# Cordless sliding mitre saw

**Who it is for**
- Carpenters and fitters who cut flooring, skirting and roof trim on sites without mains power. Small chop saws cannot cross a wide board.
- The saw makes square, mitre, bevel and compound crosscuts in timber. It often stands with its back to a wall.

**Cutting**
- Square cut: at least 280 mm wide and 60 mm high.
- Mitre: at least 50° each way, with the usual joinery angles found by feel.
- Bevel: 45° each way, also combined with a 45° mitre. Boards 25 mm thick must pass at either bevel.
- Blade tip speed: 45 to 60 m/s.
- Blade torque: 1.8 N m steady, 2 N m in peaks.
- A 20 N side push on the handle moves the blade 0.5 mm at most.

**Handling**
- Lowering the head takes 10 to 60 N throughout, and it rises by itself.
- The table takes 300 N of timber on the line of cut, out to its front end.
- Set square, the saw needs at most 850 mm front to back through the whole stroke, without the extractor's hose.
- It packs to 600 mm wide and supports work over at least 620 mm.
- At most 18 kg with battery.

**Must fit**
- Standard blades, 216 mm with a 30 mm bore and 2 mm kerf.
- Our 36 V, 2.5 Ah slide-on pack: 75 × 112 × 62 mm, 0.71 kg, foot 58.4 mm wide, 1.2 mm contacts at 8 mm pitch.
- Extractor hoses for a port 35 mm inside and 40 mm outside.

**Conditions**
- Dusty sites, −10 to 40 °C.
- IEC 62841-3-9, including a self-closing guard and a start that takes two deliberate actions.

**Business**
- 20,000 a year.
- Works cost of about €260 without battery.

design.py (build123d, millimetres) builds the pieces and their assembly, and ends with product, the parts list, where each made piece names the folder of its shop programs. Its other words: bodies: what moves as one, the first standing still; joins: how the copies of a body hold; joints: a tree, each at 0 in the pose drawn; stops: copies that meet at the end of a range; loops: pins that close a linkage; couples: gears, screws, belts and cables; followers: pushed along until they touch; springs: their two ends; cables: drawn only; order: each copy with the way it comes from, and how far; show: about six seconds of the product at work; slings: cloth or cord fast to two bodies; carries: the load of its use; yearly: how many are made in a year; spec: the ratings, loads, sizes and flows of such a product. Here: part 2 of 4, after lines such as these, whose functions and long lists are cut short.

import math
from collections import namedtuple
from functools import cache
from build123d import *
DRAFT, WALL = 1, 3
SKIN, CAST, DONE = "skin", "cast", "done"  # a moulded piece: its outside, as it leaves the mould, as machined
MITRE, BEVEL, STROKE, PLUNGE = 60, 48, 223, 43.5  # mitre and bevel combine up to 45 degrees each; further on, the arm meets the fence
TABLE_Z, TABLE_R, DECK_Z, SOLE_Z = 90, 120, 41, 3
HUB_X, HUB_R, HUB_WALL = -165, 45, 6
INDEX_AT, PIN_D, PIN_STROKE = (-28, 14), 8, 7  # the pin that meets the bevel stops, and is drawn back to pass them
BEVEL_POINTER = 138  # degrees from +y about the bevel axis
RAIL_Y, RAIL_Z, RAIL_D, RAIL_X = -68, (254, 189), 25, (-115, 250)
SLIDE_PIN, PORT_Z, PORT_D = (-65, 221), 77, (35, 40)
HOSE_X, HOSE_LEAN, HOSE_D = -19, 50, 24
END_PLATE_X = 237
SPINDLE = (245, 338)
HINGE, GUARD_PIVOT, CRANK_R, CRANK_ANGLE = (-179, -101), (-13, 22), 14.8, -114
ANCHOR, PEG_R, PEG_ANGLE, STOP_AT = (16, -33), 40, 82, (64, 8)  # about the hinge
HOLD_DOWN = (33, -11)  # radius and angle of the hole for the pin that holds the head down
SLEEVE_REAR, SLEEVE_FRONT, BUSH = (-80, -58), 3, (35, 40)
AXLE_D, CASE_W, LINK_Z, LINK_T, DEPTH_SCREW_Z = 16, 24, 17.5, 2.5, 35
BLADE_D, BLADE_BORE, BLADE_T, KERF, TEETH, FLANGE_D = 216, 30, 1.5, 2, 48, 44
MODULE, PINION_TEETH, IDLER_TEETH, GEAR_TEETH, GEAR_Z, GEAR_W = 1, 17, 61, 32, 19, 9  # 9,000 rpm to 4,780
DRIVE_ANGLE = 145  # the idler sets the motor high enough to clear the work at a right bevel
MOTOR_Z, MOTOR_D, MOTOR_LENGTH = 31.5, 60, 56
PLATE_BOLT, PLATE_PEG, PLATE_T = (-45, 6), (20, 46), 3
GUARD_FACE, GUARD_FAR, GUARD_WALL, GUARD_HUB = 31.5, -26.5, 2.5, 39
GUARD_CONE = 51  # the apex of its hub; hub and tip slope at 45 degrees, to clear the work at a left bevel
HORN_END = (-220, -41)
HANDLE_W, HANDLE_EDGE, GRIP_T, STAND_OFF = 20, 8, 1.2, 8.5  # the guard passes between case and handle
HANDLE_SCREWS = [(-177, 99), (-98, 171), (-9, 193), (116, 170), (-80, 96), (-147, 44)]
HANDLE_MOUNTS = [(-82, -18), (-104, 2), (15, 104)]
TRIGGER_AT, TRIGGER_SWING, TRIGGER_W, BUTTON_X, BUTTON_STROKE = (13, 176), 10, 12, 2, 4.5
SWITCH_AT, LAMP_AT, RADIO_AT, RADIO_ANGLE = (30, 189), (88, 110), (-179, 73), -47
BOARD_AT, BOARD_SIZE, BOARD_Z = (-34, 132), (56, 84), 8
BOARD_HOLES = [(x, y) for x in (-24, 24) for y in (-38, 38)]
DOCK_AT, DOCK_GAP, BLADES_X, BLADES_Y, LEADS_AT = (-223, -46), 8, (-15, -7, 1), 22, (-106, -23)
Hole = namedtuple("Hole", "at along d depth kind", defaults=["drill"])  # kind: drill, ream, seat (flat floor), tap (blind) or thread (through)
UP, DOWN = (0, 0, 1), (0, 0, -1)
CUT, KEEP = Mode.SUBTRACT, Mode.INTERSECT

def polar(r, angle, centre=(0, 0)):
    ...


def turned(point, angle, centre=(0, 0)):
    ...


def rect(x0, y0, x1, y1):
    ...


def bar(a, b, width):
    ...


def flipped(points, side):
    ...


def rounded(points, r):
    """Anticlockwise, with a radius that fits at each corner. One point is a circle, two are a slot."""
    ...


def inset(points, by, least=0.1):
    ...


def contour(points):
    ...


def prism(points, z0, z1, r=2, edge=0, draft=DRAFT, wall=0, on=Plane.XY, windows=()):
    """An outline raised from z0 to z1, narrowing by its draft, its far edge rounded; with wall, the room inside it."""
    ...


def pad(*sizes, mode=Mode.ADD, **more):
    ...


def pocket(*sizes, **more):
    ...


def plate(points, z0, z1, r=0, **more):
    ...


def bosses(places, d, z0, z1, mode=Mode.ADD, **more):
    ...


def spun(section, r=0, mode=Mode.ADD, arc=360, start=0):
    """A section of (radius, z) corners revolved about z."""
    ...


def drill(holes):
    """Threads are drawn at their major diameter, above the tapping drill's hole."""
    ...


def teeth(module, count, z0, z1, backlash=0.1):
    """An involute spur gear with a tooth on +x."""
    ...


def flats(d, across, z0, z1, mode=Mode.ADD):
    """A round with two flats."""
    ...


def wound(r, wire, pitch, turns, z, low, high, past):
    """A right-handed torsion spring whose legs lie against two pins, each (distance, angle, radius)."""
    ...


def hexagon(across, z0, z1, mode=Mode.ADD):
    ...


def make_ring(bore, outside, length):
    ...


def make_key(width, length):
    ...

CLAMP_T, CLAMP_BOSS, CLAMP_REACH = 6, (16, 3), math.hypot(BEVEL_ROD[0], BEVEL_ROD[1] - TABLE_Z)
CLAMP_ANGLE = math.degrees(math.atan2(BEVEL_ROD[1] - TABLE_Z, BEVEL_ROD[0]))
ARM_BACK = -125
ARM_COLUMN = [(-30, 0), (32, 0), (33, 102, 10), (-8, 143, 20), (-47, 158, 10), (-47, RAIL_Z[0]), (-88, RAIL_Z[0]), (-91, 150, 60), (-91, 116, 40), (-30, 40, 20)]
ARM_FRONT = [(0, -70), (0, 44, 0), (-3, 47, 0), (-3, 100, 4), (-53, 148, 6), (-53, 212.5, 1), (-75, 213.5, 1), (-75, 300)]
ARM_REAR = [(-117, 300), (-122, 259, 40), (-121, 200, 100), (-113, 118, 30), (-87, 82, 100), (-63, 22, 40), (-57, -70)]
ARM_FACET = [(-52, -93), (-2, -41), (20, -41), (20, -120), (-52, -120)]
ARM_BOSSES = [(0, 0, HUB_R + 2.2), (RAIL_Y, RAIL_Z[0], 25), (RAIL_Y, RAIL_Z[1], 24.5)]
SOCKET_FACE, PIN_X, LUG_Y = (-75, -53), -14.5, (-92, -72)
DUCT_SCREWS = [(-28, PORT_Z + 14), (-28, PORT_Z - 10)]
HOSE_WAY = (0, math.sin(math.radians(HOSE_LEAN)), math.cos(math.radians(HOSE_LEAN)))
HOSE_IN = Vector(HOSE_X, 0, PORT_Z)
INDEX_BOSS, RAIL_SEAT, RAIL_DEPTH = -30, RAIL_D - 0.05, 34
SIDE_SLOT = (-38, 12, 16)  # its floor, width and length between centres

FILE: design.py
# Ribs run right to the rear edge, and brace the open arm against twist: where each starts, its width there, and its path
ARM_RIBS = [(0, 5.2, [(36, 47), (-37, 47), (-28, 108), (23, 116)]), (0, 5.2, [(-28, 108), (-92, 118), (-40, 158), (-28, 108)]),
            (-45, 4.6, [(-92, 160), (-40, 158)]), *((-45, 4.6, [(RAIL_Y - 24, RAIL_Z[1] - rise), (RAIL_Y + 24, RAIL_Z[1] + rise)]) for rise in (-18, 18)),
            (-70, 4, [(-44, 207), (-92, 236), (RAIL_Y, RAIL_Z[0]), (RAIL_Y, RAIL_Z[0] + 27)]), (-70, 4, [(RAIL_Y, RAIL_Z[0]), (-44, 236)])]
ARM_HOLES = {
    "pivot": [Hole((0, 0, 0), (-1, 0, 0), 10, HUB_WALL + 1, "ream")],
    "index": [Hole((0, *INDEX_AT), (-1, 0, 0), PIN_D, 1 - INDEX_BOSS, "ream")],
    "index screw": [Hole((PIN_X, -44, INDEX_AT[1]), (0, 1, 0), 4, 13, "thread")],
    "slide pin": [Hole((SLIDE_PIN[0], LUG_Y[0] - 1, SLIDE_PIN[1]), (0, 1, 0), PIN_D, 22, "ream")],
    "slide screw": [Hole((SOCKET_FACE[1], LUG_Y[0] + 6, SLIDE_PIN[1]), (-1, 0, 0), 4, 9, "thread")],
    "pointer": [Hole((PIN_X, *polar(HUB_R + 1.5, BEVEL_POINTER)), (0, *polar(-1, BEVEL_POINTER)), 4, 6, "thread")],
    "duct": [Hole((-3, *p), (-1, 0, 0), 4, 8, "thread") for p in DUCT_SCREWS],
    "hose": [Hole(tuple(HOSE_IN + Vector(HOSE_WAY) * 44), tuple(-Vector(HOSE_WAY)), HOSE_D + 1, 19)],
}


def side_profile(points, wall=0):
    """An outline seen from the left, carried right through."""
    return prism(inset(rounded(points, 0), wall) if wall else points, -150, 150, r=0, draft=0, on=Plane.XZ)


def behind_arm():
    return side_profile([*ARM_REAR, (-56, -200), (-300, -200), (-300, 400), (-116, 400)])


def arm_body(wall):
    with BuildPart() as p:
        pad(ARM_COLUMN, ARM_BACK, 10, r=3, wall=wall, on=Plane.YZ)
        for boss, share in zip(ARM_BOSSES, (1, 0.7, 0.7)):
            pad([boss], ARM_BACK, 10, wall=wall * share, on=Plane.YZ)
        add(side_profile([(-200, -70), *ARM_FRONT, (-200, 300)], wall), mode=KEEP)
        plate(inset(rounded(ARM_FACET, 0), -wall), 46, 160, mode=CUT)
    return p.part


def slide_pin_core():
    return prism([(*SLIDE_PIN, 4.3)], 150, -LUG_Y[1] - 2, draft=0.7, on=Plane.XZ)


@cache
def make_arm(stage=DONE):
    with BuildPart() as p:
        add(arm_body(0))
        pad(rect(LUG_Y[0] - 0.7, 200, LUG_Y[1] + 1, SLIDE_PIN[1] + 9.5), ARM_BACK, SOCKET_FACE[1] - 0.5, r=3, edge=2, on=Plane.YZ)
        add(behind_arm(), mode=CUT)
        add(slide_pin_core(), mode=CUT)
        for z, face in zip(RAIL_Z, SOCKET_FACE):
            pocket([(RAIL_Y, z, RAIL_D / 2 - 0.3)], face, face - RAIL_DEPTH, draft=0.5, on=Plane.YZ)
        if stage == SKIN:
            return p.part
        with BuildPart(mode=CUT):  # open at the rear
            add(arm_body(WALL))
            pocket([(0, 0, HUB_R)], 0, -HUB_WALL, on=Plane.YZ)
            pad(rect(LUG_Y[0] + 2.5, 203, LUG_Y[1] - 2, SLIDE_PIN[1] - 6), ARM_BACK, SOCKET_FACE[1] - 3.5, on=Plane.YZ)
            pad(rect(LUG_Y[0] + 2.2, 210, LUG_Y[1] - 2.4, SLIDE_PIN[1] + 7), ARM_BACK, SLIDE_PIN[0] - 7, on=Plane.YZ)
            pocket([(*INDEX_AT, 7.5)], 0, INDEX_BOSS, on=Plane.YZ)
            pocket(bar(INDEX_AT, (-HUB_R, INDEX_AT[1]), 8.4), 0, INDEX_BOSS, r=0, on=Plane.YZ)
            for z, face in zip(RAIL_Z, SOCKET_FACE):
                pocket([(RAIL_Y, z, 15.4)], face, face - RAIL_DEPTH - WALL, on=Plane.YZ)
            bosses(DUCT_SCREWS, 8.4, 0, -10, on=Plane.YZ, mode=CUT)
            pocket(bar(*(polar(r, BEVEL_POINTER) for r in (HUB_R - 4.5, HUB_R)), 8), 0, PIN_X - 5, r=0, on=Plane.YZ)
            for root, width, path in ARM_RIBS:
                for a, b in zip(path, path[1:]):
                    pocket([a, b], root, ARM_BACK, r=width / 2, draft=0.7, on=Plane.YZ)
        end = BEVEL - 0.4
        with BuildPart(mode=CUT):  # the slot whose ends stop the tilt
            on = Plane.YZ.location * Rot(0, 0, CLAMP_ANGLE - end)
            add(on * Solid.revolve(Plane.XZ * Face(contour(rounded([(CLAMP_REACH - 4.2, 0), (CLAMP_REACH + 4.2, 0), (CLAMP_REACH + 4.4, -HUB_WALL), (CLAMP_REACH - 4.4, -HUB_WALL)], 0))), 2 * end, Axis.Z))
            bosses([polar(CLAMP_REACH, CLAMP_ANGLE + s * end) for s in (-1, 1)], 9, -HUB_WALL, 0, draft=2, on=Plane.YZ)
        pocket([(0, 0, 4.7)], -HUB_WALL, 0, on=Plane.YZ)
        pocket([(*INDEX_AT, 3.7)], INDEX_BOSS, 0, on=Plane.YZ)
        pocket([(0, PORT_Z, PORT_D[1] / 2 + 0.8)], -3 - WALL - 0.5, -2, on=Plane.YZ)
        if stage == DONE:
            for z, face in zip(RAIL_Z, SOCKET_FACE):
                plate([(RAIL_Y, z, RAIL_SEAT / 2)], face, face - RAIL_DEPTH, on=Plane.YZ, mode=CUT)
            floor, width, length = SIDE_SLOT
            plate([(PIN_X, INDEX_AT[1] + s * length / 2) for s in (-1, 1)], -floor, 50, r=width / 2, on=Plane.XZ, mode=CUT)
            drill(sum(ARM_HOLES.values(), []))
    return p.part


RAIL_WALL, RAIL_LEAD = 2.5, (0.6, 2)  # and the lead-in at each end
END_SCREW_Z, RAIL_GROOVE = 6.5, (11.2, 4.2)  # the dog point of a set screw in the end plate stands in a groove: its radius and width
RAIL_LENGTH = [RAIL_X[1] - face + RAIL_DEPTH for face in SOCKET_FACE]


def rail_groove(length):
    return [length - END_SOCKET + END_SCREW_Z + s * RAIL_GROOVE[1] / 2 for s in (-1, 1)]


def make_rail(which):
    r, length, (cut, lead) = RAIL_D / 2, RAIL_LENGTH[which], RAIL_LEAD
    start, end = rail_groove(length)
    with BuildPart() as p:
        spun([(r - RAIL_WALL, 0), (r - cut, 0), (r, lead), (r, length - lead), (r - cut, length), (r - RAIL_WALL, length)])
        spun(rect(RAIL_GROOVE[0], start, RAIL_D, end), mode=CUT)
    return p.part


BUMPER = (RAIL_D - 0.6, 42, 3)  # rubber, stretched over the rail


def make_bumper():
    return make_ring(*BUMPER)


END_DEPTH, END_SOCKET, END_BORE = 17, RAIL_X[1] - END_PLATE_X, RAIL_D + 0.04
END_HOLES = [Hole((RAIL_GROOVE[0] + 8, z, END_SCREW_Z), (-1, 0, 0), 6, 8, "thread") for z in (0, RAIL_Z[0] - RAIL_Z[1])]


def make_end_plate(stage=DONE):
    span = RAIL_Z[0] - RAIL_Z[1]
    with BuildPart() as p:
        pad([(0, 0), (0, span)], 0, END_DEPTH - 4, r=19.3)
        pad([(0, 0), (0, span)], END_DEPTH - 4, END_DEPTH, r=19.05, draft=35)
        pad(rect(-18, 20, -6, 33), END_DEPTH - 6, END_DEPTH + 5, edge=1)
        if stage == SKIN:
            return p.part
        bosses([(0, 0), (0, span)], RAIL_D - 0.6, 0, END_SOCKET, mode=CUT)
        horn = [(-15.5, 6), (-7, 14.5), (7, 14.5), (15.5, 6)]
        pocket(horn + [(x, span - y) for x, y in horn[::-1]], 0, END_DEPTH - 4, r=2, draft=2)
        pocket(rect(-14.5, 23, -9.5, 30), END_DEPTH - 4, END_DEPTH + 2, r=1, draft=2)
        if stage == DONE:
            bosses([(0, 0), (0, span)], END_BORE, 0, END_SOCKET, draft=0, mode=CUT)
            drill(END_HOLES)
    return p.part


PIN_GROOVE, RING_W, KNOB_DEPTH = (12, 23), 2.2, 8
INDEX_PIN, LOCK_PIN = (67, 25.5), (37, 8)  # length, and where the O-ring lies: in the index pin, far from the load
CLIP_W = 0.75
HOLD_PIN, SPINDLE_PIN = (63, 38, 27.25), (39, None, 5)  # length, and where the O-ring and the clip lie


def pin_grooves(ring, clip=None):
    """Radius, from and to: for the O-ring that keeps a pin where it is put, and for the clip or set screw that limits its travel."""
    return [(3, clip, clip + CLIP_W) if clip else (2.7, *PIN_GROOVE), *([(2.8, ring, ring + RING_W)] if ring else [])]


def make_pin(length, ring, clip=None):
    """It is knurled under its knob."""
    r = PIN_D / 2 - 0.03
    with BuildPart() as p:
        spun([(0, 0), (3, 0), (r, 1), (r, length - 0.5), (3.5, length), (0, length)])
        for floor, start, end in pin_grooves(ring, clip):
            spun(rect(floor, start, PIN_D, end), mode=CUT)
    return p.part


def make_pin_knob(stage=DONE):
    with BuildPart() as p:
        pad([(0, 0, 8.5)], KNOB_DEPTH, KNOB_DEPTH - 3.5, edge=1, draft=2)
        pad([(0, 0, 6.8)], KNOB_DEPTH, 0, draft=2)
        if stage != SKIN:
            plate([(0, 0, 3.94)], 0, KNOB_DEPTH, mode=CUT)
    return p.part


def make_bevel_pointer(stage=DONE):
    with BuildPart() as p:
        pad([(0, 0, 6), (9, 0, 6)], 0, 3.2, edge=0.6)
        pad([(8, -4), (32, -2), (32, 2), (8, 4)], 1, 3.2, r=1)
        if stage != SKIN:
            plate([(0, 0, 2.2)], 0, 4, mode=CUT)
    return p.part


HOOD_NECK = [(-21, -17, 7), (21, -17, 7), (21, 21, 7), (-21, 21, 7)]
DUCT_FLANGE, DUCT_COLLAR, PORT_LENGTH = 3, 18, 52


def duct_inlet():
    """The side core that forms the seat of the hose."""
    return prism([(0, 0, HOSE_D / 2)], 10, 100, draft=0, on=Plane((0, 0, HOSE_X + DUCT_FLANGE), z_dir=(*HOSE_WAY[1:], 0)))


def make_duct(stage=DONE):
    """Joins both streams of dust, and ends in the extractor port, 35 mm inside and 40 outside."""
    with BuildPart() as p:
        pad(rect(-35, -23, 26, 25), 0, DUCT_FLANGE, r=4)
        pad(inset(HOOD_NECK, -2.6), 0, DUCT_COLLAR)
        pad([(0, 0, PORT_D[1] / 2 + 0.45)], 0, -PORT_LENGTH, draft=0.5)
        pocket(HOOD_NECK, DUCT_FLANGE, DUCT_COLLAR, draft=-0.9)
        pocket([(0, 0, 16.5)], DUCT_FLANGE, 0)
        if stage == SKIN:
            return p.part
        pocket([(0, 0, PORT_D[0] / 2)], -PORT_LENGTH, 0, draft=0.5)
        bosses([(y, z - PORT_Z) for y, z in DUCT_SCREWS], 4.5, 0, DUCT_FLANGE, draft=0, mode=CUT)
        add(duct_inlet(), mode=CUT)
    return p.part


HOOD_ROWS = [(0, 21, -17, 21), (15, 21.25, -17.25, 21.25), (32, 23, -17.6, 21.5), (56, 25, -33, 22), (87, 27, -39, 23)]  # along, half width, bottom, top
HOOD_LIP = 1


def hood_body(wall):
    sections = [Pos(0, 0, x) * contour(rounded(rect(wall - w, z0 + wall, w - wall, z1 - wall), max(7, 5.5 + x / 10) - wall)) for x, w, z0, z1 in HOOD_ROWS]
    return Solid.make_loft(sections, True)


def make_hood(stage=DONE):
    with BuildPart() as p:
        add(hood_body(-0.02))
        mouth, half, bottom, top = HOOD_ROWS[-1]
        pad(rect(-half - HOOD_LIP, bottom - HOOD_LIP, half + HOOD_LIP, top + HOOD_LIP), mouth, mouth - 5, r=15)
        if stage == SKIN:
            return p.part
        add(hood_body(2.3), mode=CUT)
        pocket(rect(-17, 15, 17, 30), HOOD_ROWS[-1][0] + 1, 36, r=0)  # the chute runs in here
    return p.part


# ---------------------------------------------------------------- Carriage

HINGE_AT = (SPINDLE[0] + HINGE[0], SPINDLE[1] + HINGE[1])
SLEEVE_V = [TABLE_Z + z - HINGE_AT[1] for z in RAIL_Z]
ACROSS = Plane((0, 0, 0), x_dir=(0, 0, 1), z_dir=(-1, 0, 0))  # a sketch of (z, y), looking along the rails
BRACKET_Z, SLEEVE_SIDE, AXLE_BOSS = (28, 31, 41), 46, 50  # the bracket lies close to the head, to clear the work at a left bevel
SHELF, SHELF_END, SHELF_SCREW = (20, STOP_AT[0] + 4, STOP_AT[1] - 2), 56, (27, 47)
BRACKET = [(-57, 21), (-57, 0, 6), (-15, -35, 4), (3, -35, 3), (3, -22, 3), (24, -22, 6), (46, -4), (46, 4), (22, 4), (7.5, 16.3), (-2, 21)]
ANCHOR_Z, BUSH_SEAT, SPACER = 32, BUSH[0] + 0.02, (8.2, 12, 10)  # the seat is H7; retaining compound keeps the bearings in it
TAB_HOLE = (SLIDE_PIN[0] + HUB_X + STROKE - HINGE_AT[0], SLIDE_PIN[1] + TABLE_Z - HINGE_AT[1])
UP_STOP = polar(PEG_R, PEG_ANGLE + 2 * math.degrees(math.asin(4.3 / PEG_R)))
CARRIAGE_HOLES = {
    "axle": [Hole((0, 0, AXLE_BOSS), DOWN, AXLE_D, AXLE_BOSS - CASE_W + 1, "ream")],
    "anchor": [Hole((*ANCHOR, ANCHOR_Z), DOWN, 8, 13, "ream")],
    "hold-down": [Hole((*polar(*HOLD_DOWN), BRACKET_Z[1] + 1), DOWN, PIN_D + 0.5, 9)],
    "lock": [Hole((*TAB_HOLE, 71), DOWN, PIN_D + 0.5, 7)],
    "shelf": [Hole((SHELF_SCREW[0], SHELF[2], SHELF_SCREW[1]), (0, -1, 0), 5, 7, "thread")],
}

@cache
def make_carriage(stage=DONE):
    mid, (upper, lower), (inner, face, outer) = -RAIL_Y, SLEEVE_V, BRACKET_Z
    with BuildPart() as p:
        with BuildPart():
            plate([(mid, upper, 23.5)], -10, 90, on=ACROSS)
            plate([(mid, lower, 22)], -10, 90, on=ACROSS)
            plate([(mid - 21, upper - 10), (mid - 16, upper - 23), (mid - 16, lower + 20), (SLEEVE_SIDE - 0.6, lower + 6), (SLEEVE_SIDE - 0.6, lower - 22.5), (mid, lower - 22), (mid + 21.5, lower + 3),
                   (mid + 17, lower + 19), (mid + 17, upper - 23), (mid + 21, upper - 10)], -10, 90, on=ACROSS)
            side = [(SLEEVE_FRONT, 0), (SLEEVE_FRONT, 140), (SLEEVE_REAR[0], 140), (SLEEVE_REAR[0], upper - 22), (SLEEVE_REAR[1], upper - 22, 6), (SLEEVE_REAR[1], 0)]
            add(prism(side, mid, mid + 30) + prism(side, mid, mid - 30), mode=KEEP)
        for z in (mid - 3, mid + 3):
            pad(rect(SLEEVE_REAR[0] + 1, TAB_HOLE[1] - 7.5, SLEEVE_REAR[1] + 2, upper - 20), mid, z)
        pad(BRACKET, face, inner)
        pad(BRACKET, face, outer, edge=0.8)
        pad(rect(SLEEVE_REAR[1] + 0.5, lower - 22.6, SLEEVE_FRONT - 0.5, lower - 10), SLEEVE_SIDE, inner, r=0.5)
        pad(rect(SLEEVE_REAR[1] + 1.5, lower - 23.8, SLEEVE_FRONT - 1.5, lower - 21), face, SLEEVE_SIDE, r=1)
        pad([(*ANCHOR, 8)], face, LINK_Z + LINK_T + 0.2)
        pad([(*ANCHOR, 8)], face, ANCHOR_Z)
        pad([ANCHOR, (3, -6)], face, CASE_W + 1, r=7.6)
        pad([(*polar(*HOLD_DOWN), 6.7)], face, CASE_W + 0.7)
        pad([(0, 0, 13)], face, CASE_W + 0.7)
        pad([(0, 0, 11.7)], face, AXLE_BOSS, edge=1)
        pad([(*UP_STOP, 4.5), (UP_STOP[0] - 15, UP_STOP[1] - 1, 2.2)], SLEEVE_SIDE, CASE_W + 2)
        pad(rect(SHELF[0], 0.2, SHELF[1], SHELF[2] + 0.6), face, 29, r=1)
        pad(rect(SHELF[0], 0.2, SHELF[1], SHELF[2] + 0.6), face, SHELF_END, r=1)
        with BuildPart(mode=CUT):  # pockets between the ribs
            pad(inset(rounded(BRACKET, 2), 3, 1), outer + 0.01, face, draft=2)
            pocket([(0, 0, 12)], face, outer + 1)
            pocket([(23, 2), (21, -11), (15, -19), (15, -30), (60, -30), (60, 2)], face, outer + 1, r=0)
            pocket([(0, 0, 25.5)], face, outer + 1, windows=[[(0, 0, 22.5)]])
            for a, b in (((-8, 22), (-8, -36)), ((-18.5, -15), (-36, -30)), ((8, -24), (8, 0)), ((10, 0.5), (50, 0.5)), ((16.5, 0), (16.5, 9))):
                pocket(bar(a, b, 3.2), face, outer + 1, r=0)
        with BuildPart(mode=CUT):  # the nose is a plain plate
            pad(rect(19, -30, 60, 0), outer + 1, face + 1)
            pocket([(0, 0, 25.5)], face, outer + 1)
        if stage == SKIN:
            return p.part
        add(carriage_cores(1) + carriage_cores(-1), mode=CUT)
        pocket([(0, 0, AXLE_D / 2 - 0.2)], CASE_W, AXLE_BOSS)
        pocket([(*polar(*HOLD_DOWN), 4)], CASE_W, face + 2)
        pocket([(*ANCHOR, 3.8)], LINK_Z + LINK_T, ANCHOR_Z)
        pocket(rect(SLEEVE_REAR[1] + 4, lower - 19.5, SLEEVE_FRONT - 4, lower - 13), inner, 51, edge=1.5, draft=2)
        if stage == DONE:
            for v in SLEEVE_V:
                plate([(mid, v, BUSH_SEAT / 2)], -10, 90, on=ACROSS, mode=CUT)
            plate(rect(SHELF[0] - 2, SHELF[2], SHELF[1] + 2, SHELF[2] + 2), 20, 60, mode=CUT)
            drill(sum(CARRIAGE_HOLES.values(), []))
    return p.part


def carriage_cores(way):
    """What the front (1) and rear (-1) slides of the die form."""
    cores = [prism([(-RAIL_Y, v, BUSH[0] / 2 - 0.28)], -SLEEVE_FRONT - 1 if way > 0 else 1 - rear, -(SLEEVE_FRONT + rear) / 2, draft=0.5, on=ACROSS) for v, rear in zip(SLEEVE_V, SLEEVE_REAR)]
    horn = [(-12.5, 14.5), (-5, 20), (5, 20), (13.5, 14)]
    web = prism([(z - RAIL_Y, SLEEVE_V[1] + v) for z, v in horn] + [(z - RAIL_Y, SLEEVE_V[0] - v) for z, v in horn[::-1]], -SLEEVE_FRONT - 1, -SLEEVE_REAR[1] - 3, r=2.5, on=ACROSS)
    return cores + [web] * (way > 0)


AXLE_Z, CLIP_T = (-CASE_W - 4, AXLE_BOSS), 1.3
AXLE = [(0, AXLE_Z[0]), (7.3, AXLE_Z[0]), (7.98, AXLE_Z[0] + 0.7), (7.98, -CASE_W - 0.1 - CLIP_T - 0.05), (6, -CASE_W - 0.1 - CLIP_T - 0.05), (6, -CASE_W - 0.1), (7.98, -CASE_W - 0.1), (7.98, CASE_W + 1.2),
        (8.02, CASE_W + 2), (8.02, AXLE_Z[1]), (10, AXLE_Z[1]), (10, AXLE_Z[1] + 2.2), (9.2, AXLE_Z[1] + 3), (0, AXLE_Z[1] + 3)]


def make_axle():
    with BuildPart() as p:
        spun(AXLE)
    return p.part


STOPPER_T, STOPPER_LENGTH, STOPPER_W, STOPPER_DROP = 2, 63, 29, 13
STOPPER_HOLES = [(SHELF_SCREW[0] - SHELF[0], 30 - SHELF_SCREW[1], 5.5), (26, -17, 5), (46, -17, 5)]


def make_stopper():
    """The depth screw lands on it."""
    t, w = STOPPER_T, STOPPER_W
    with BuildPart() as p:
        plate([(0, 0), (t - w, 0, t), (t - w, t - STOPPER_DROP), (-w, t - STOPPER_DROP), (-w, t, 2 * t), (0, t)], 0, STOPPER_LENGTH, on=Plane.YZ)
        for x, y, d in STOPPER_HOLES:
            plate([(x, y, d / 2)], 0, t, mode=CUT)
    return p.part


def make_spring_sleeve(stage=DONE):
    """Keeps the coil of the head's spring about the axle."""
    with BuildPart() as p:
        pad([(0, 0, 17.8)], WALL + 0.4 - CASE_W, CASE_W - WALL - 0.4, draft=0.55)
        if stage != SKIN:
            pocket([(0, 0, 13.9)], WALL - CASE_W, CASE_W - WALL, draft=0.55)
    return p.part


# It lifts the head
HEAD_SPRING = wound(23, 5.5, 5.8, 5, -17.2, (PEG_R, PEG_ANGLE, 6.43), (math.hypot(*ANCHOR), math.degrees(math.atan2(ANCHOR[1], ANCHOR[0])), SPACER[1] / 2), 6)


# ---------------------------------------------------------------- Head

def on_head(point, angle=0):
    """A place given about the hinge, as the head sees it when it has dropped by angle."""
    return turned(point, angle, HINGE)


CASE = [(-157, -100, 2), (-112, -100, 12), (-11, -14, 8), (37, 55, 8), (59, 90, 20), (74, 114, 4), (55, 128, 40), (29, 133, 70), (-3, 129, 90), (-43, 116, 100), (-80, 87, 120), (-112, 52, 12),
        (-112, -3, 6), (-216, -3, 12), (*polar(24, 135, HORN_END), 3), (*polar(24, -45, HORN_END), 3), (-180, -35, 8), (-109, -35, 2), (-109, -41, 2), (-178, -41, 10), (-204, -92, 30), (-204, -126, 23), (-157, -126, 23)]
CASE_MOUTH = [(-186, -83), (-215, -68), (-215, -140), (100, -140), (100, 80), (58, 106), (0, 20), (-112, -84), (-160, -84)]
CASE_PANEL = [(-132, -33), (-110, -33), (-92, -25), (-92, 0), (-36, 44, 20), (-14, 60, 30), (12, 64, 40), (36, 59, 2), (58, 93, 2), (49, 101), (46, 116), (29, 124, 30), (-1, 119, 60), (-38, 105), (-42, 110), (-77, 83, 100),
              (-107, 50, 8), (-107, -10)]
ARROW = [(16, 81), (17, 86), (36, 81), (37, 84), (42, 74), (34, 73), (34.5, 76.5)]
TOP_COVER = [(-37, 107), (-1, 120, 60), (29, 125.5, 30), (47.5, 117), (50.5, 102), (60, 94.5), (73, 116), (56, 130.5, 40), (29, 135.5, 70), (-3, 131.5, 90), (-42, 119)]
PEG, DEPTH_TIP = on_head(polar(PEG_R, PEG_ANGLE)), on_head(STOP_AT, PLUNGE)
DEPTH_WAY = (*polar(1, PLUNGE - 90), 0)
CASE_SCREWS = [(51, 114), (-5, 120), (-121, -54), (-183, -10), PEG]
CASE_DOWELS = [(-158, -50), (24, 124)]  # they bring both halves of the hinge into line
DOWEL_FIT, DOWEL_DEPTH, DOWEL_SLOT = 4.02, 6, 1  # in the gear case the far one stands in a slot, so long between centres, that points at the near one
DOWEL_ANGLE = math.degrees(math.atan2(CASE_DOWELS[1][1] - CASE_DOWELS[0][1], CASE_DOWELS[1][0] - CASE_DOWELS[0][0]))
HOLD_AT, HOLD_BOSS = on_head(polar(*HOLD_DOWN), PLUNGE), CASE_W - HOLD_PIN[2] - CLIP_W
COVER_PEGS, CHUTE_SCREWS, PORT_BOSS = [(56, 103), (62, 112)], [(-119, -91), (-98, -75)], (-88, -59)
# The gears run in grease, in a room between the gear case and its cover
IDLER = polar(MODULE * (GEAR_TEETH + IDLER_TEETH) / 2, DRIVE_ANGLE)
MOTOR = polar(MODULE * (IDLER_TEETH + PINION_TEETH) / 2, DRIVE_ANGLE, IDLER)
GEAR_ROOM, ROOM_FLOOR = [[(0, 0, 18.2), (*IDLER, 32.7)], [(*IDLER, 11), (*MOTOR, 11)]], GEAR_Z - 1.5
COVER_SCREWS, COVER_DOWEL = [*(polar(40, DRIVE_ANGLE + a, IDLER) for a in (-75, 75)), polar(24, DRIVE_ANGLE, MOTOR)], polar(25, DRIVE_ANGLE - 45, MOTOR)
LOCK_CIRCLE, LOCK_TIP, LOCK_BOSS = 20.5, 29, 44  # the spindle lock, a sprung pin that enters one of six holes in the idler
LOCK_AT, LOCK_CLIP = polar(LOCK_CIRCLE, DRIVE_ANGLE - 120, IDLER), LOCK_TIP + SPINDLE_PIN[2]
MOTOR_PITCH, BEARING_Z, IDLER_Z, IDLER_PIN_Z = 20, 8.5, (GEAR_Z + 1, GEAR_Z + 8), 11.5
MOTOR_SCREWS = [polar(MOTOR_PITCH, DRIVE_ANGLE + a, MOTOR) for a in (-90, 90)]
MAIN_SEAT, END_SEAT, MOTOR_SEAT = 31.98, 15.99, 22  # for bearings 6002 and 688, and the spigot of the motor
DOCK_SCREWS = [(-20, BLADES_Y + s * 14.5) for s in (-1, 1)]
DOCK_MOUNTS = [(DOCK_AT[0] - x, DOCK_AT[1] + y) for x, y in DOCK_SCREWS]
DEPTH_BOSS = (2.5, 11.5)  # from the tip of the depth screw
BLADE_CASE_HOLES = {
    "axle": [Hole((*HINGE, 0), UP, AXLE_D + 0.02, CASE_W + 1, "ream")],
    "dowels": [Hole((*p, 0), UP, 3.98, DOWEL_DEPTH, "ream") for p in CASE_DOWELS],
    "hold-down": [Hole((*HOLD_AT, 10), UP, PIN_D + 0.02, CASE_W - 9, "ream")],
    "joint": [Hole((*p, 0), UP, 4, 12, "tap") for p in CASE_SCREWS],
    "plate": [Hole((*PLATE_BOLT, CASE_W), DOWN, 6, 10, "thread")],
    "depth": [Hole((*polar(DEPTH_BOSS[1], PLUNGE + 90, DEPTH_TIP), DEPTH_SCREW_Z), DEPTH_WAY, 5, 10, "thread")],
}
GEAR_CASE_HOLES = {
    "axle": [Hole((*HINGE, 0), DOWN, AXLE_D + 0.02, CASE_W + 1, "ream")],
    "near dowel": [Hole((*CASE_DOWELS[0], 0), DOWN, DOWEL_FIT, DOWEL_DEPTH, "ream")],
    "hold-down": [Hole((*HOLD_AT, HOLD_BOSS), DOWN, PIN_D + 0.02, CASE_W + HOLD_BOSS + 1, "ream")],
    "joint": [Hole((*p, 0), DOWN, 4.5, 7) for p in CASE_SCREWS],
    "handle": [Hole((*p, -CASE_W), UP, 5, 11, "thread") for p in HANDLE_MOUNTS],
    "dock": [Hole((*p, -CASE_W), UP, 4, 11, "thread") for p in DOCK_MOUNTS],
    "dowel": [Hole((*COVER_DOWEL, -CASE_W), UP, 4.02, 4, "ream")],
    "idler pin": [Hole((*IDLER, 0.1 - IDLER_Z[0]), UP, 7.98, 9.5, "ream")],
}


def case_half(side, stage):
    """What both halves of the case share; side 1 is the left."""
    top, floor = side * CASE_W, side * (CASE_W - WALL)
    hold, = (BLADE_CASE_HOLES if side > 0 else GEAR_CASE_HOLES)["hold-down"]
    with BuildPart() as p:
        pad(CASE, 0, top, edge=1.5)
        if side > 0:
            pad(CASE_PANEL, top - 1, top + 2.5, r=3, draft=25)
            pad(ARROW, top + 2, top + 3.1, r=0.5, draft=10)  # the way the blade turns
            pad([(*PEG, 4.5), (*polar(9, PEG_ANGLE - 90, PEG), 2.5)], top - 1, top + 10, edge=1)
            pad([(*PLATE_PEG, 2.5)], top - 1, top + PLATE_T)
            pad([(*PORT_BOSS, 7.5)], top - 1, top + 3, draft=10)
            pad(bar(*(polar(r, PLUNGE + 90, DEPTH_TIP) for r in (DEPTH_BOSS[0] - 0.4, DEPTH_BOSS[1] + 0.3)), 12.4), 0, DEPTH_SCREW_Z + 6.5, r=3, edge=1.5, draft=0.55)
            pocket([(*PORT_BOSS, 4.5)], top + 3, top - 1, draft=3)
        else:
            pad([(0, 0, 25)], 0, top, edge=1.5)
            for room in GEAR_ROOM:
                pocket(room, top, -ROOM_FLOOR)
            bosses([IDLER], 12, -ROOM_FLOOR, 0.1 - IDLER_Z[0])
            pocket([(0, 0, 15.75)], -ROOM_FLOOR, -BEARING_Z - 0.5)
            bosses(CASE_SCREWS, 8.4, top, -6, mode=CUT)
        if stage == SKIN:
            return p.part
        with BuildPart(mode=CUT):
            pad(CASE, 0, top, edge=4, wall=WALL)
            pad(CASE_MOUTH, 0, floor, r=3)
            pocket([(*HINGE, 13.3)], floor, 0)
            bosses(CASE_SCREWS, 8.8 if side > 0 else 13, floor, 0, mode=CUT)
            for x, y in CASE_SCREWS[1::2]:
                pocket(bar((x, y), (x, y + 8), 8 if side > 0 else 12), floor, 0, r=0)
            for x, y in CASE_DOWELS:
                pocket([(x, y), (x, y + 8)], floor, 0, r=4)
            pocket([(*HOLD_AT, 6.7)], floor, hold.at[2])
            if side > 0:
                pocket([(*PLATE_BOLT, 6)], floor, top - 9)
                pocket(bar(*(polar(r, PLUNGE + 90, DEPTH_TIP) for r in (-16, 12)), 3.4), floor, top - 14, r=0)
            else:
                pocket([(0, 0, 20)], floor, 2 - BEARING_Z)
                for room in GEAR_ROOM:
                    pocket(inset(room, -WALL), floor, WALL - ROOM_FLOOR)
                bosses([IDLER], 14, floor, -IDLER_PIN_Z, mode=CUT)
                bosses(HANDLE_MOUNTS, 11, floor, top + 10, mode=CUT)
                bosses(DOCK_MOUNTS, 8.6, floor, top + 10, mode=CUT)
        add(Pos(*HORN_END, 0) * Rot(0, 0, 45) * Rot(0, 90, 0) * Solid.make_cylinder(18.3, 6, Plane((0, 0, -1))), mode=CUT)
        pocket([turned(q, 45, HORN_END) for q in rect(-1, 15, 5, 19.9)], 0, side * 2.1, r=0)  # keys the elbow
        pocket([(*HINGE, AXLE_D / 2 - 0.2)], 0, top)
        pocket([(*HOLD_AT, PIN_D / 2 - 0.25)], hold.at[2], top)
        if side > 0:
            pocket([(-4, 12, 34)], floor - 0.1, top + 3)
        else:
            pocket([(0, 0, 13.5)], 2 - BEARING_Z, -BEARING_Z - 1)
            bosses(HANDLE_MOUNTS, 3.9, top + 10, top, mode=CUT)
            bosses([IDLER], 7.4, -IDLER_PIN_Z, -IDLER_Z[0], mode=CUT)
            bosses(COVER_SCREWS + CHUTE_SCREWS, 4.5, floor, top, draft=0, mode=CUT)
    return p.part


@cache
def make_blade_case(stage=DONE):
    with BuildPart() as p:
        add(case_half(1, stage))
        if stage == DONE:
            drill(sum(BLADE_CASE_HOLES.values(), []))
            drill(COVER_PEG_HOLES)
    return p.part


COVER_PEG_HOLES = [Hole((*p, CASE_W), DOWN, 4, 4, "ream") for p in COVER_PEGS]


@cache
def make_gear_case(stage=DONE):
    with BuildPart() as p:
        add(case_half(-1, stage))
        if stage == DONE:
            plate([(0, 0, MAIN_SEAT / 2)], -ROOM_FLOOR, -BEARING_Z, mode=CUT)
            drill(sum(GEAR_CASE_HOLES.values(), []))
            plate([polar(s * DOWEL_SLOT / 2, DOWEL_ANGLE, CASE_DOWELS[1]) for s in (-1, 1)], 0, -DOWEL_DEPTH, r=DOWEL_FIT / 2, mode=CUT)
    return p.part


def make_top_cover(stage=DONE):
    with BuildPart() as p:
        pad(TOP_COVER, 2, CASE_W + 2.3, r=1.5, edge=1, draft=0.8)
        if stage == SKIN:
            return p.part
        with BuildPart(mode=CUT):
            pad(inset(rounded(CASE, 2), -0.2), 0, CASE_W)
            bosses(COVER_PEGS, 3.9, CASE_W, CASE_W - 3, draft=0, mode=CUT)
    return p.part


SMALL_BEARING_Z, SMALL_BEARING_W, COVER_WALL = GEAR_Z + GEAR_W + 1, 5, 2.5
GEAR_COVER = [inset(GEAR_ROOM[0], -COVER_WALL), [(*IDLER, 31), (*MOTOR, 32)]]
GEAR_COVER_HOLES = {
    "screws": [Hole((*p, -CASE_W), DOWN, 4, 8, "thread") for p in COVER_SCREWS],
    "dowel": [Hole((*COVER_DOWEL, -CASE_W), DOWN, 3.98, 8.5, "ream")],
    "idler pin": [Hole((*IDLER, -IDLER_Z[1] - 0.1), DOWN, 8.02, 5.5, "ream")],
    "lock": [Hole((*LOCK_AT, -LOCK_CLIP - CLIP_W), DOWN, PIN_D, LOCK_BOSS - LOCK_CLIP, "ream")],
}


def make_gear_cover(stage=DONE):
    floor, seat = -SMALL_BEARING_Z, -SMALL_BEARING_Z - SMALL_BEARING_W
    with BuildPart() as p:
        for outline in GEAR_COVER:
            pad(outline, -CASE_W, -MOTOR_Z, edge=2.4)
        pad(COVER_SCREWS[:2], -CASE_W, -MOTOR_Z, r=4.6, edge=1)
        pad([(0, 0, 11)], -MOTOR_Z, seat - 3, edge=2)
        pad([(*LOCK_AT, 9.2)], -MOTOR_Z, -LOCK_CLIP - 3.5, edge=1.5)
        pad([(*LOCK_AT, 7)], -MOTOR_Z, -LOCK_BOSS)
        if stage == SKIN:
            return p.part
        with BuildPart(mode=CUT):
            for outline in GEAR_COVER:
                pad(inset(outline, COVER_WALL), -CASE_W, floor)
            for spot in (COVER_SCREWS[2], COVER_DOWEL):
                pocket([spot, polar(7, math.degrees(math.atan2(spot[1] - MOTOR[1], spot[0] - MOTOR[0])), spot)], floor, -CASE_W, r=4.2)
            bosses([IDLER], 12, floor, -IDLER_Z[1] - 0.1, mode=CUT)
        pocket([(0, 0, END_SEAT / 2 - 0.25)], floor, seat + 0.4)
        pocket([(0, 0, 6.2)], floor, seat - 0.6)
        pocket([(*LOCK_AT, 6.7)], floor, -LOCK_CLIP - CLIP_W, draft=2)
        pocket([(*LOCK_AT, PIN_D / 2 - 0.2)], floor, -LOCK_BOSS)
        pocket([(*MOTOR, MOTOR_SEAT / 2 - 0.25)], floor, -MOTOR_Z)
        bosses(MOTOR_SCREWS, 4.5, floor, -MOTOR_Z, draft=0, mode=CUT)
        if stage == DONE:
            plate([(0, 0, END_SEAT / 2)], floor, seat, mode=CUT)
            plate([(*MOTOR, MOTOR_SEAT / 2)], floor, -MOTOR_Z, mode=CUT)
            drill(sum(GEAR_COVER_HOLES.values(), []))
    return p.part


# The shafts and what they carry are built along +z, from the blade toward the motor
FLATS, SPINDLE_NOSE, FLANGE_T, FLANGE_HUB, KEY_LENGTH = 12, -5, 5, 10, 8
FLATS_END = BEARING_Z + 0.5
SPINDLE_END = SMALL_BEARING_Z + SMALL_BEARING_W - 0.2
SPINDLE_STEPS = [(15, SPINDLE_NOSE, BEARING_Z + 9), (19, BEARING_Z + 9, GEAR_Z), (12, GEAR_Z, SMALL_BEARING_Z), (8, SMALL_BEARING_Z, SPINDLE_END)]
SPINDLE_THREAD = Hole((0, 0, SPINDLE_NOSE), UP, 8, 17, "tap")
KEY_Z, KEY_FLOOR = GEAR_Z + (GEAR_W - KEY_LENGTH) / 2, 3.5


def make_spindle():
    with BuildPart() as p:
        for d, z0, z1 in SPINDLE_STEPS:
            plate([(0, 0, d / 2)], z0, z1)
        for s in (-1, 1):
            plate(flipped(rect(-9, FLATS / 2, 9, 9), s), SPINDLE_NOSE, FLATS_END, mode=CUT)
        add(Pos(KEY_FLOOR, 0, KEY_Z) * make_key(4, KEY_LENGTH), mode=CUT)  # DIN 6885
        drill([SPINDLE_THREAD])
    return p.part


def make_gear(count, bore, key=0, reach=0, holes=()):
    with BuildPart() as p:
        teeth(MODULE, count, 0, GEAR_W)
        plate([(0, 0, bore / 2)], 0, GEAR_W, mode=CUT)
        if key:
            plate(rect(0, -key / 2, reach, key / 2), 0, GEAR_W, mode=CUT)
        drill(holes)
    return p.part


IDLER_HOLES = [Hole((*polar(LOCK_CIRCLE, a), GEAR_W), DOWN, PIN_D + 0.5, GEAR_W + 1) for a in range(0, 360, 60)]
GEAR, IDLER_GEAR, PINION = (GEAR_TEETH, 11.98, 4, 7.8), (IDLER_TEETH, 21.985, 0, 0, IDLER_HOLES), (PINION_TEETH, 8.03, 2, 5)


def make_inner_flange():
    with BuildPart() as p:
        plate([(0, 0, FLANGE_D / 2)], BLADE_T / 2, BLADE_T / 2 + FLANGE_T)
        plate([(0, 0, BLADE_BORE / 2 - 0.02)], 0.2 - BLADE_T / 2, BLADE_T / 2)  # the seat of a 30 mm bore
        plate([(0, 0, FLANGE_HUB)], BLADE_T / 2, BEARING_Z)
        flats(15.05, FLATS + 0.1, -1, BEARING_Z, CUT)
    return p.part


def make_outer_flange():
    r = FLANGE_D / 2
    with BuildPart() as p:
        spun([(0, 0), (r - 3, 0), (r - 0.3, 1.2), (r, 1.2), (r, FLANGE_T), (0, FLANGE_T)])
        plate([(0, 0, 13.5)], FLANGE_T - 1, FLANGE_T, mode=CUT)
        flats(15.05, FLATS + 0.1, 0, FLANGE_T, CUT)
    return p.part


def make_blade_bolt():
    with BuildPart() as p:
        spun([(0, -5.5), (6, -5.5), (6.5, -5), (6.5, -2), (10, -1.5), (10, 0), (4, 0), (4, 15), (0, 15)])
        hexagon(5, -5.5, -1.5, CUT)
    return p.part


TIP_H, TIP_W = 5, 2

TOOTH = [(BLADE_D / 2 - 0.6, 0, 0), (BLADE_D / 2 - TIP_H, 0, 0), (BLADE_D / 2 - TIP_H, -TIP_W, 0), (BLADE_D / 2 - 8.5, -TIP_W - 0.5, 2.2), (BLADE_D / 2 - 8.5, -TIP_W - 5.5, 2.2), (BLADE_D / 2 - 2.8, -TIP_W - 6.5, 1)]
BLADE = [(*turned((x, y), -k * 360 / TEETH), r) for k in range(TEETH) for x, y, r in TOOTH]


def make_blade():
    """Its carbide tips are wider than the plate, with a hooked face and a relieved top."""
    tip = [(BLADE_D / 2 + x, y) for x, y in ((-TIP_H - 0.3, 0.3), (-TIP_H - 0.3, -TIP_W), (0, -TIP_W - 0.5), (-0.7, 0.3))]
    with BuildPart() as p:
        plate(BLADE, -BLADE_T / 2, BLADE_T / 2)
        add([Rot(0, 0, k * 360 / TEETH) * prism(tip, -KERF / 2, KERF / 2, r=0, draft=0) for k in range(TEETH)])
        plate([(0, 0, BLADE_BORE / 2)], -1, 1, mode=CUT)
    return p.part


MOTOR_BACK, MOTOR_STUDS = MOTOR_Z + MOTOR_LENGTH, [(0, s * MOTOR_PITCH) for s in (-1, 1)]  # the motor and its housing lie on the far side


def make_motor():
    with BuildPart() as p:
        plate([(0, 0, MOTOR_D / 2)], MOTOR_Z, MOTOR_BACK)
        plate([(0, 0, MOTOR_SEAT / 2 - 0.02)], MOTOR_Z - COVER_WALL, MOTOR_Z)
        plate([(0, 0, 4.05)], MOTOR_Z - COVER_WALL, MOTOR_BACK - 8, mode=CUT)
        bosses([q[::-1] for q in MOTOR_STUDS], 4, MOTOR_Z, MOTOR_Z + 9, draft=0, mode=CUT)
        bosses(MOTOR_STUDS, 4, MOTOR_BACK, MOTOR_BACK - 9, draft=0, mode=CUT)
    return p.part


def make_rotor():
    with BuildPart() as p:
        plate([(0, 0, 4)], GEAR_Z, MOTOR_BACK - 8.1)
        add(Pos(2.8, 0, KEY_Z) * make_key(2, KEY_LENGTH), mode=CUT)
    return p.part


def make_motor_housing(stage=DONE):
    length, r = MOTOR_LENGTH + 8, MOTOR_D / 2 + 5
    with BuildPart() as p:
        pad([(0, 0, r)], 0, length, edge=9)
        bosses(MOTOR_STUDS, 9.5, length, MOTOR_LENGTH + WALL, mode=CUT)
        if stage == SKIN:
            return p.part
        with BuildPart(mode=CUT):
            pad([(0, 0, r)], 0, length, edge=9, wall=2.5)
            bosses(MOTOR_STUDS, 14.5, length, MOTOR_LENGTH, mode=CUT)
        bosses(MOTOR_STUDS, 4.5, MOTOR_LENGTH, MOTOR_LENGTH + WALL, draft=0, mode=CUT)
        for y in (-9, -3, 3, 9):  # air in
            plate([(-21, y), (21, y)], length - 3, length, r=1.5, mode=CUT)
        for a, high in ((DRIVE_ANGLE, 24), *((a, 10) for a in range(220, 330, 25))):  # the leads, and air out
            pocket([turned(q, a) for q in rect(r - 4.5, -5.5, r + 4, 5.5)], 0, high, r=0, draft=2)
    return p.part


CRANK = polar(CRANK_R, CRANK_ANGLE)
SPRING_POST, PLATE_SLOT = (14.5, 150), 3.3
CENTRE_PLATE = [(-43, -36), (-25, -20), (-25, 14), (-4.5, 14, 7.5), (-4.5, 33.5), (30, 33.5), (30, 54), (-22, 54, 12),
                *((PLATE_BOLT[0] + s * PLATE_SLOT, PLATE_BOLT[1] + y, r) for s, y, r in ((1, 20, 15), (1, -PLATE_SLOT, 3.1), (-1, -PLATE_SLOT, 3.1), (-1, 8, 1.5))), (-57, 8, 6), (-63, -14)]
CENTRE_EYES = [(*PLATE_PEG, 2.6)]
CENTRE_HOLES = {"pivot": [Hole((*GUARD_PIVOT, PLATE_T), DOWN, 6, PLATE_T + 1, "thread")], "post": [Hole((*polar(*SPRING_POST, GUARD_PIVOT), PLATE_T), DOWN, 2.98, PLATE_T + 1, "ream")]}


def make_centre_plate():
    with BuildPart() as p:
        plate(CENTRE_PLATE, 0, PLATE_T, r=3)
        for eye in CENTRE_EYES:
            plate([eye], 0, PLATE_T, mode=CUT)
        drill(sum(CENTRE_HOLES.values(), []))
    return p.part


GUARD_RIM = [polar(r, a) for r, a in ((141, 70), (141, 50), (141, 30), (143, 10), (147, -10), (151, -30), (154, -50), (154, -70), (151, -90), (147, -110), (145, -130), (80, 150))]
GUARD_SECTOR = [(110, 138), (71, 65, 20), (50, 33, 8), (-8, 21), (-3, -28), (0, -47, 10), (-41, -112, 8), (-38, -132, 10), (-20, -170), (170, -170), (170, 138)]
GUARD_SLOTS = [((36, 18), (77, -8)), ((38, -3), (76, -27)), ((31, -19), (73, -46)), ((21, -34), (62, -61)), ((6, -46), (48, -73))]
GUARD_RIBS = [((96, -22), (110, -31)), ((64, -83), (78, -92))]


def hub_section(wall):
    """Slim enough to let a 5 mm key reach the blade bolt when the guard is lifted."""
    apex, top = GUARD_CONE - wall * math.sqrt(2), GUARD_HUB - wall
    return [(0, GUARD_FAR), (22 - wall, GUARD_FAR), (21 - wall, apex - 21 + wall), (apex - top, top), (0, top)]


@cache
def make_guard(stage=DONE):
    inside, slope = GUARD_FACE - GUARD_WALL, Plane((0, 0, GUARD_CONE), z_dir=(1, 0, -1))
    with BuildPart() as p:
        add(prism(GUARD_RIM, GUARD_FAR, GUARD_FACE, r=150, edge=8).split(slope))
        pad(GUARD_SECTOR, GUARD_FAR, GUARD_FACE + 1, r=2, mode=KEEP)
        spun(hub_section(0))
        with BuildPart():
            pad([(0, 0, 35)], GUARD_FACE - 0.5, GUARD_FACE + 2, windows=[[(0, 0, 33)]])
            for a in (10, -30, -70):
                pad(bar(polar(18, a), polar(34, a), 1.6), GUARD_FACE - 0.5, GUARD_FACE + 1.8, r=0)
            pad(inset(rounded(GUARD_SECTOR, 2), 2), GUARD_FACE - 0.5, GUARD_FACE + 3, mode=KEEP)
        for rib in GUARD_RIBS:
            pad(rib, GUARD_FACE - 0.5, GUARD_FACE + 0.8, r=2)
        if stage == SKIN:
            return p.part
        with BuildPart(mode=CUT):
            add(prism(GUARD_RIM, GUARD_FAR, GUARD_FACE, r=150, edge=8, wall=GUARD_WALL).split(slope.offset(GUARD_WALL)))
            pad([(0, 0, 26)], GUARD_FAR, inside)
            spun(hub_section(GUARD_WALL))
            pocket([(0, 0, 7.2)], GUARD_HUB, CASE_W + PLATE_T + 0.2)
            pocket([(*CRANK, 4.9)], GUARD_HUB, LINK_Z + LINK_T + 0.2)
        for slot in GUARD_SLOTS:
            plate(slot, inside, GUARD_FACE, r=1.2, mode=CUT)
        plate([(0, 0, 4.1)], CASE_W, GUARD_HUB, mode=CUT)
        plate([(*CRANK, 1.986)], LINK_Z, LINK_Z + LINK_PIN[-1][1] + 0.3, mode=CUT)
    return p.part


CHEEK_R, CHEEK_T, CHEEK_FROM = 97, 2, 42


def make_cheek(stage=DONE):
    """Bonded to the rim of the guard, it covers the teeth on the far side."""
    with BuildPart() as p:
        plate(GUARD_RIM, GUARD_FAR, GUARD_FAR - CHEEK_T, r=150)
        plate([(0, 0), *(polar(300, a) for a in (CHEEK_FROM, -30, -105))], GUARD_FAR, GUARD_FAR - CHEEK_T, mode=KEEP)
        plate([(0, 0, CHEEK_R)], GUARD_FAR, GUARD_FAR - CHEEK_T, mode=CUT)
    return p.part


GUARD_SPRING = wound(8.5, 1, 1.1, 5, CASE_W + PLATE_T + 1.5, (*SPRING_POST, 1.5), (CRANK_R, CRANK_ANGLE, 4.85), 3)
LINK_FROM, LINK_TO = on_head(ANCHOR), turned(CRANK, 0, GUARD_PIVOT)  # the link opens the guard as the head drops
LINK_LENGTH = math.dist(LINK_FROM, LINK_TO)
LINK_TRAVEL = 27.5  # the link only pushes: its slot lets the guard be lifted by hand, or ride over the work
LINK = [(0, 0, 8), (LINK_LENGTH + LINK_TRAVEL, 0, 7.5)]
LINK_EYE, LINK_SLOT = (0, 0, 4.08), [(LINK_LENGTH + x, 0, 3.08) for x in (0, LINK_TRAVEL)]


def make_link():
    with BuildPart() as p:
        plate(LINK, 0, LINK_T)
        for hole in ([LINK_EYE], LINK_SLOT):
            plate(hole, 0, LINK_T, mode=CUT)
    return p.part


LINK_PIN = [(0, -1.7), (4.5, -1.7), (4.5, -0.1), (3, -0.1), (3, LINK_T + 0.2), (2, LINK_T + 0.2), (2, 14), (0, 14)]


def make_link_pin():
    with BuildPart() as p:
        spun(LINK_PIN)
    return p.part


CHUTE = [(-125, -86), (-125, -104), (-104, -118, 10), (-67, -131, 1), (-70, -117, 8), (-82, -104, 10), (-86, -87, 8), (-97, -67)]


CHUTE_LIP = [turned(q, PLUNGE, (-105, -115)) for q in rect(-30, -60, 80, 0)]  # what would touch thick work is soft


def chute_body(stage):
    near, far = 14, WALL - CASE_W
    with BuildPart() as p:
        pad(CHUTE, -14, near, r=3, draft=0.8)
        bosses(CHUTE_SCREWS, 4.8, near, far + 18, mode=CUT)
        if stage == SKIN:
            return p.part
        pocket([(-122.5, -60), (-122.5, -102.7), (-103, -115.7, 8), (-60, -130.8), (-60, -60)], -14, near - 2.2, r=2, draft=0.8)
        bosses(CHUTE_SCREWS, 9, near - 2, far, draft=0.8)
        bosses(CHUTE_SCREWS, 4.8, near, far + 18, mode=CUT)
        bosses(CHUTE_SCREWS, 3.5, far, far + 16, draft=0.5, mode=CUT)
    return p.part


def make_chute(stage=DONE):
    return chute_body(stage) - prism(CHUTE_LIP, 15, -15, r=0)


def make_chute_lip():
    """Moulded on to the chute."""
    return chute_body(DONE) & prism(CHUTE_LIP, 15, -15, r=0)


ELBOW_IN, ELBOW_OUT = 42, 45


def make_elbow(stage=DONE):
    """Its inlet, along x, is shut in the horn of the case; the hose plugs in along z."""
    outer, inner = PORT_D[1] / 2, PORT_D[0] / 2
    with BuildPart() as p:
        pad([(0, 0, outer + 0.4)], 0, ELBOW_OUT, draft=0.6)
        pad([(0, 0, outer + 0.4)], 0, -outer, edge=14, draft=0.6)
        add(Solid.revolve(Face(contour(rounded([(0, 0), (0, outer - 0.6), (ELBOW_IN - 0.2, outer - 0.6), (ELBOW_IN, 18.2), (ELBOW_IN + 3.2, 18.2), (ELBOW_IN + 3.4, 19.6), (ELBOW_IN + 6, 19.6), (ELBOW_IN + 6.6, 0)], 0))), 360, Axis.X))
        pad(rect(ELBOW_IN - 1, -2.3, ELBOW_IN + 4.5, 2.3), 0, 19.6, r=0.5)
        if stage == SKIN:
            return p.part
        add(elbow_cores(), mode=CUT)
    return p.part


def elbow_cores():
    return [Rot(0, 0, 180) * prism([(0, 0, PORT_D[0] / 2)], ELBOW_OUT, -17.5, edge=11, draft=0.5), prism([(0, 0, 16.2)], ELBOW_IN + 8, 9, draft=0.5, on=Plane.YZ)]


# ---------------------------------------------------------------- Handle
# The shells are built in the head's outline, with their parting at z = 0; side 1 is the left

BAY = 36.5  # round the motor
HANDLE = [(-206, 82, 10), (-194, 99, 30), (-104, 179, 20), (-85, 187, 20), (-39, 187, 15), (-14, 205, 30), (-4, 209.5, 20), (22, 212.5, 80), (61, 206.5, 150), (98, 193, 150), (134, 176, 14), (125, 142, 60), (121, 116, 16),
          (104, 106, 16), (40, 106, 10), (25, MOTOR[1] + BAY, 10), *((MOTOR[0] - BAY, MOTOR[1] + s * BAY, BAY) for s in (1, -1)), (-55, MOTOR[1] - BAY, 10), (-55, -32, 10),
          (-115, -32, 12), (-143, -7, 30), (-156, 12, 30), (-161, 31, 10)]
WINDOWS = [[(-169, 91, 7), (-130, 120, 60), (-104, 150, 40), (-93, 163, 8), (-70, 134, 8), (-72, 125, 8), (-137, 65, 7), (-148, 68, 8)],
           [(1, 150, 20), (8, 167, 8), (24, 170, 30), (51, 163, 60), (95, 158, 12), (105, 150, 10), (101, 136, 15), (85, 125, 20), (17, 125, 15), (6, 134, 15)]]
GRIPS = {  # the soft skin: its zone, and the islands of bare shell in it
    "front": ([(-86, 225), (-86, 186), (-81, 177), (-28, 177), (-14, 190), (-1, 191), (47, 179), (51, 168), (60, 145), (97, 138), (120, 143), (145, 146), (145, 225)],
              [[(*HANDLE_SCREWS[2], 6.5)], [(*HANDLE_SCREWS[3], 6.5)], [(55, 198), (59, 191), (84, 185), (88, 186), (101, 181), (96, 189)], rect(-7, 203, 11, 216)]),
    "rear": ([(-171, 88), (-171, 101), (-102, 163), (-92, 171), (-61, 137), (-64, 122), (-85, 128), (-132, 80), (-136, 56), (-151, 60)], [[(*HANDLE_SCREWS[0], 6.5)], [(*HANDLE_SCREWS[1], 6.5)]]),
}
TAIL_FACET = [(-185, 38), (-146, 34), (-112, 20), (-104, -45), (-185, -45)]
TAIL_RIBS = [[(-150, -11, 3), (-118, 7, 3)], *([(-140, y - 6, 1.5), (-118 + k, y, 1.5)] for k, y in enumerate((-9, -16, -23)))]
COLLAR, SCREW_SEAT = rect(-6, 204.5, 10, 212.5), 14
TRIGGER_SPRING_X, TRIGGER_TOP, BUTTON_FOOT = 44, TRIGGER_AT[1] - 0.2, 186
TRIGGER_STOPS = [(51, 171), (49.5, 185.5)]
SWITCH_PEGS = [(SWITCH_AT[0] + x, SWITCH_AT[1] + 1) for x in (-4.75, 4.75)]
BOARD_BOSSES = [(BOARD_AT[0] + x, BOARD_AT[1] + y) for x, y in BOARD_HOLES]


@cache
def handle_body(side, wall):
    body = prism(HANDLE, 0, side * HANDLE_W, edge=HANDLE_EDGE, draft=1.5, wall=wall, windows=() if side > 0 else WINDOWS)
    for window in WINDOWS if side > 0 else ():  # on the left a wall across each keeps the fingers from the guard
        # One core forms the recess and the hollow, so the rim between them thickens away from the parting
        body = body.cut(prism(window, 0, HANDLE_W - WALL, draft=-1.5 if wall == WALL else 1.5, wall=-wall)).solid()
    facet = Plane((0, 0, 0), z_dir=(*polar(1, PLUNGE + 90), 1))  # on the far side, to clear the work at a right bevel
    return body if side > 0 else body.split(facet.offset(wall))


@cache
def grip_zone(side, which):
    zone, islands = GRIPS[which]
    bare = [inset(rounded(window, 2), -1.5) for window in WINDOWS if side > 0]  # no skin on the finger walls
    return prism(zone, side * (HANDLE_W + 1), 0, r=2, windows=islands + bare)


@cache
def make_grip(side, which):
    """Moulded over the shell."""
    with BuildPart() as p:
        add(handle_body(side, 0) & grip_zone(side, which))
        add(handle_body(side, GRIP_T), mode=CUT)
    return p.part
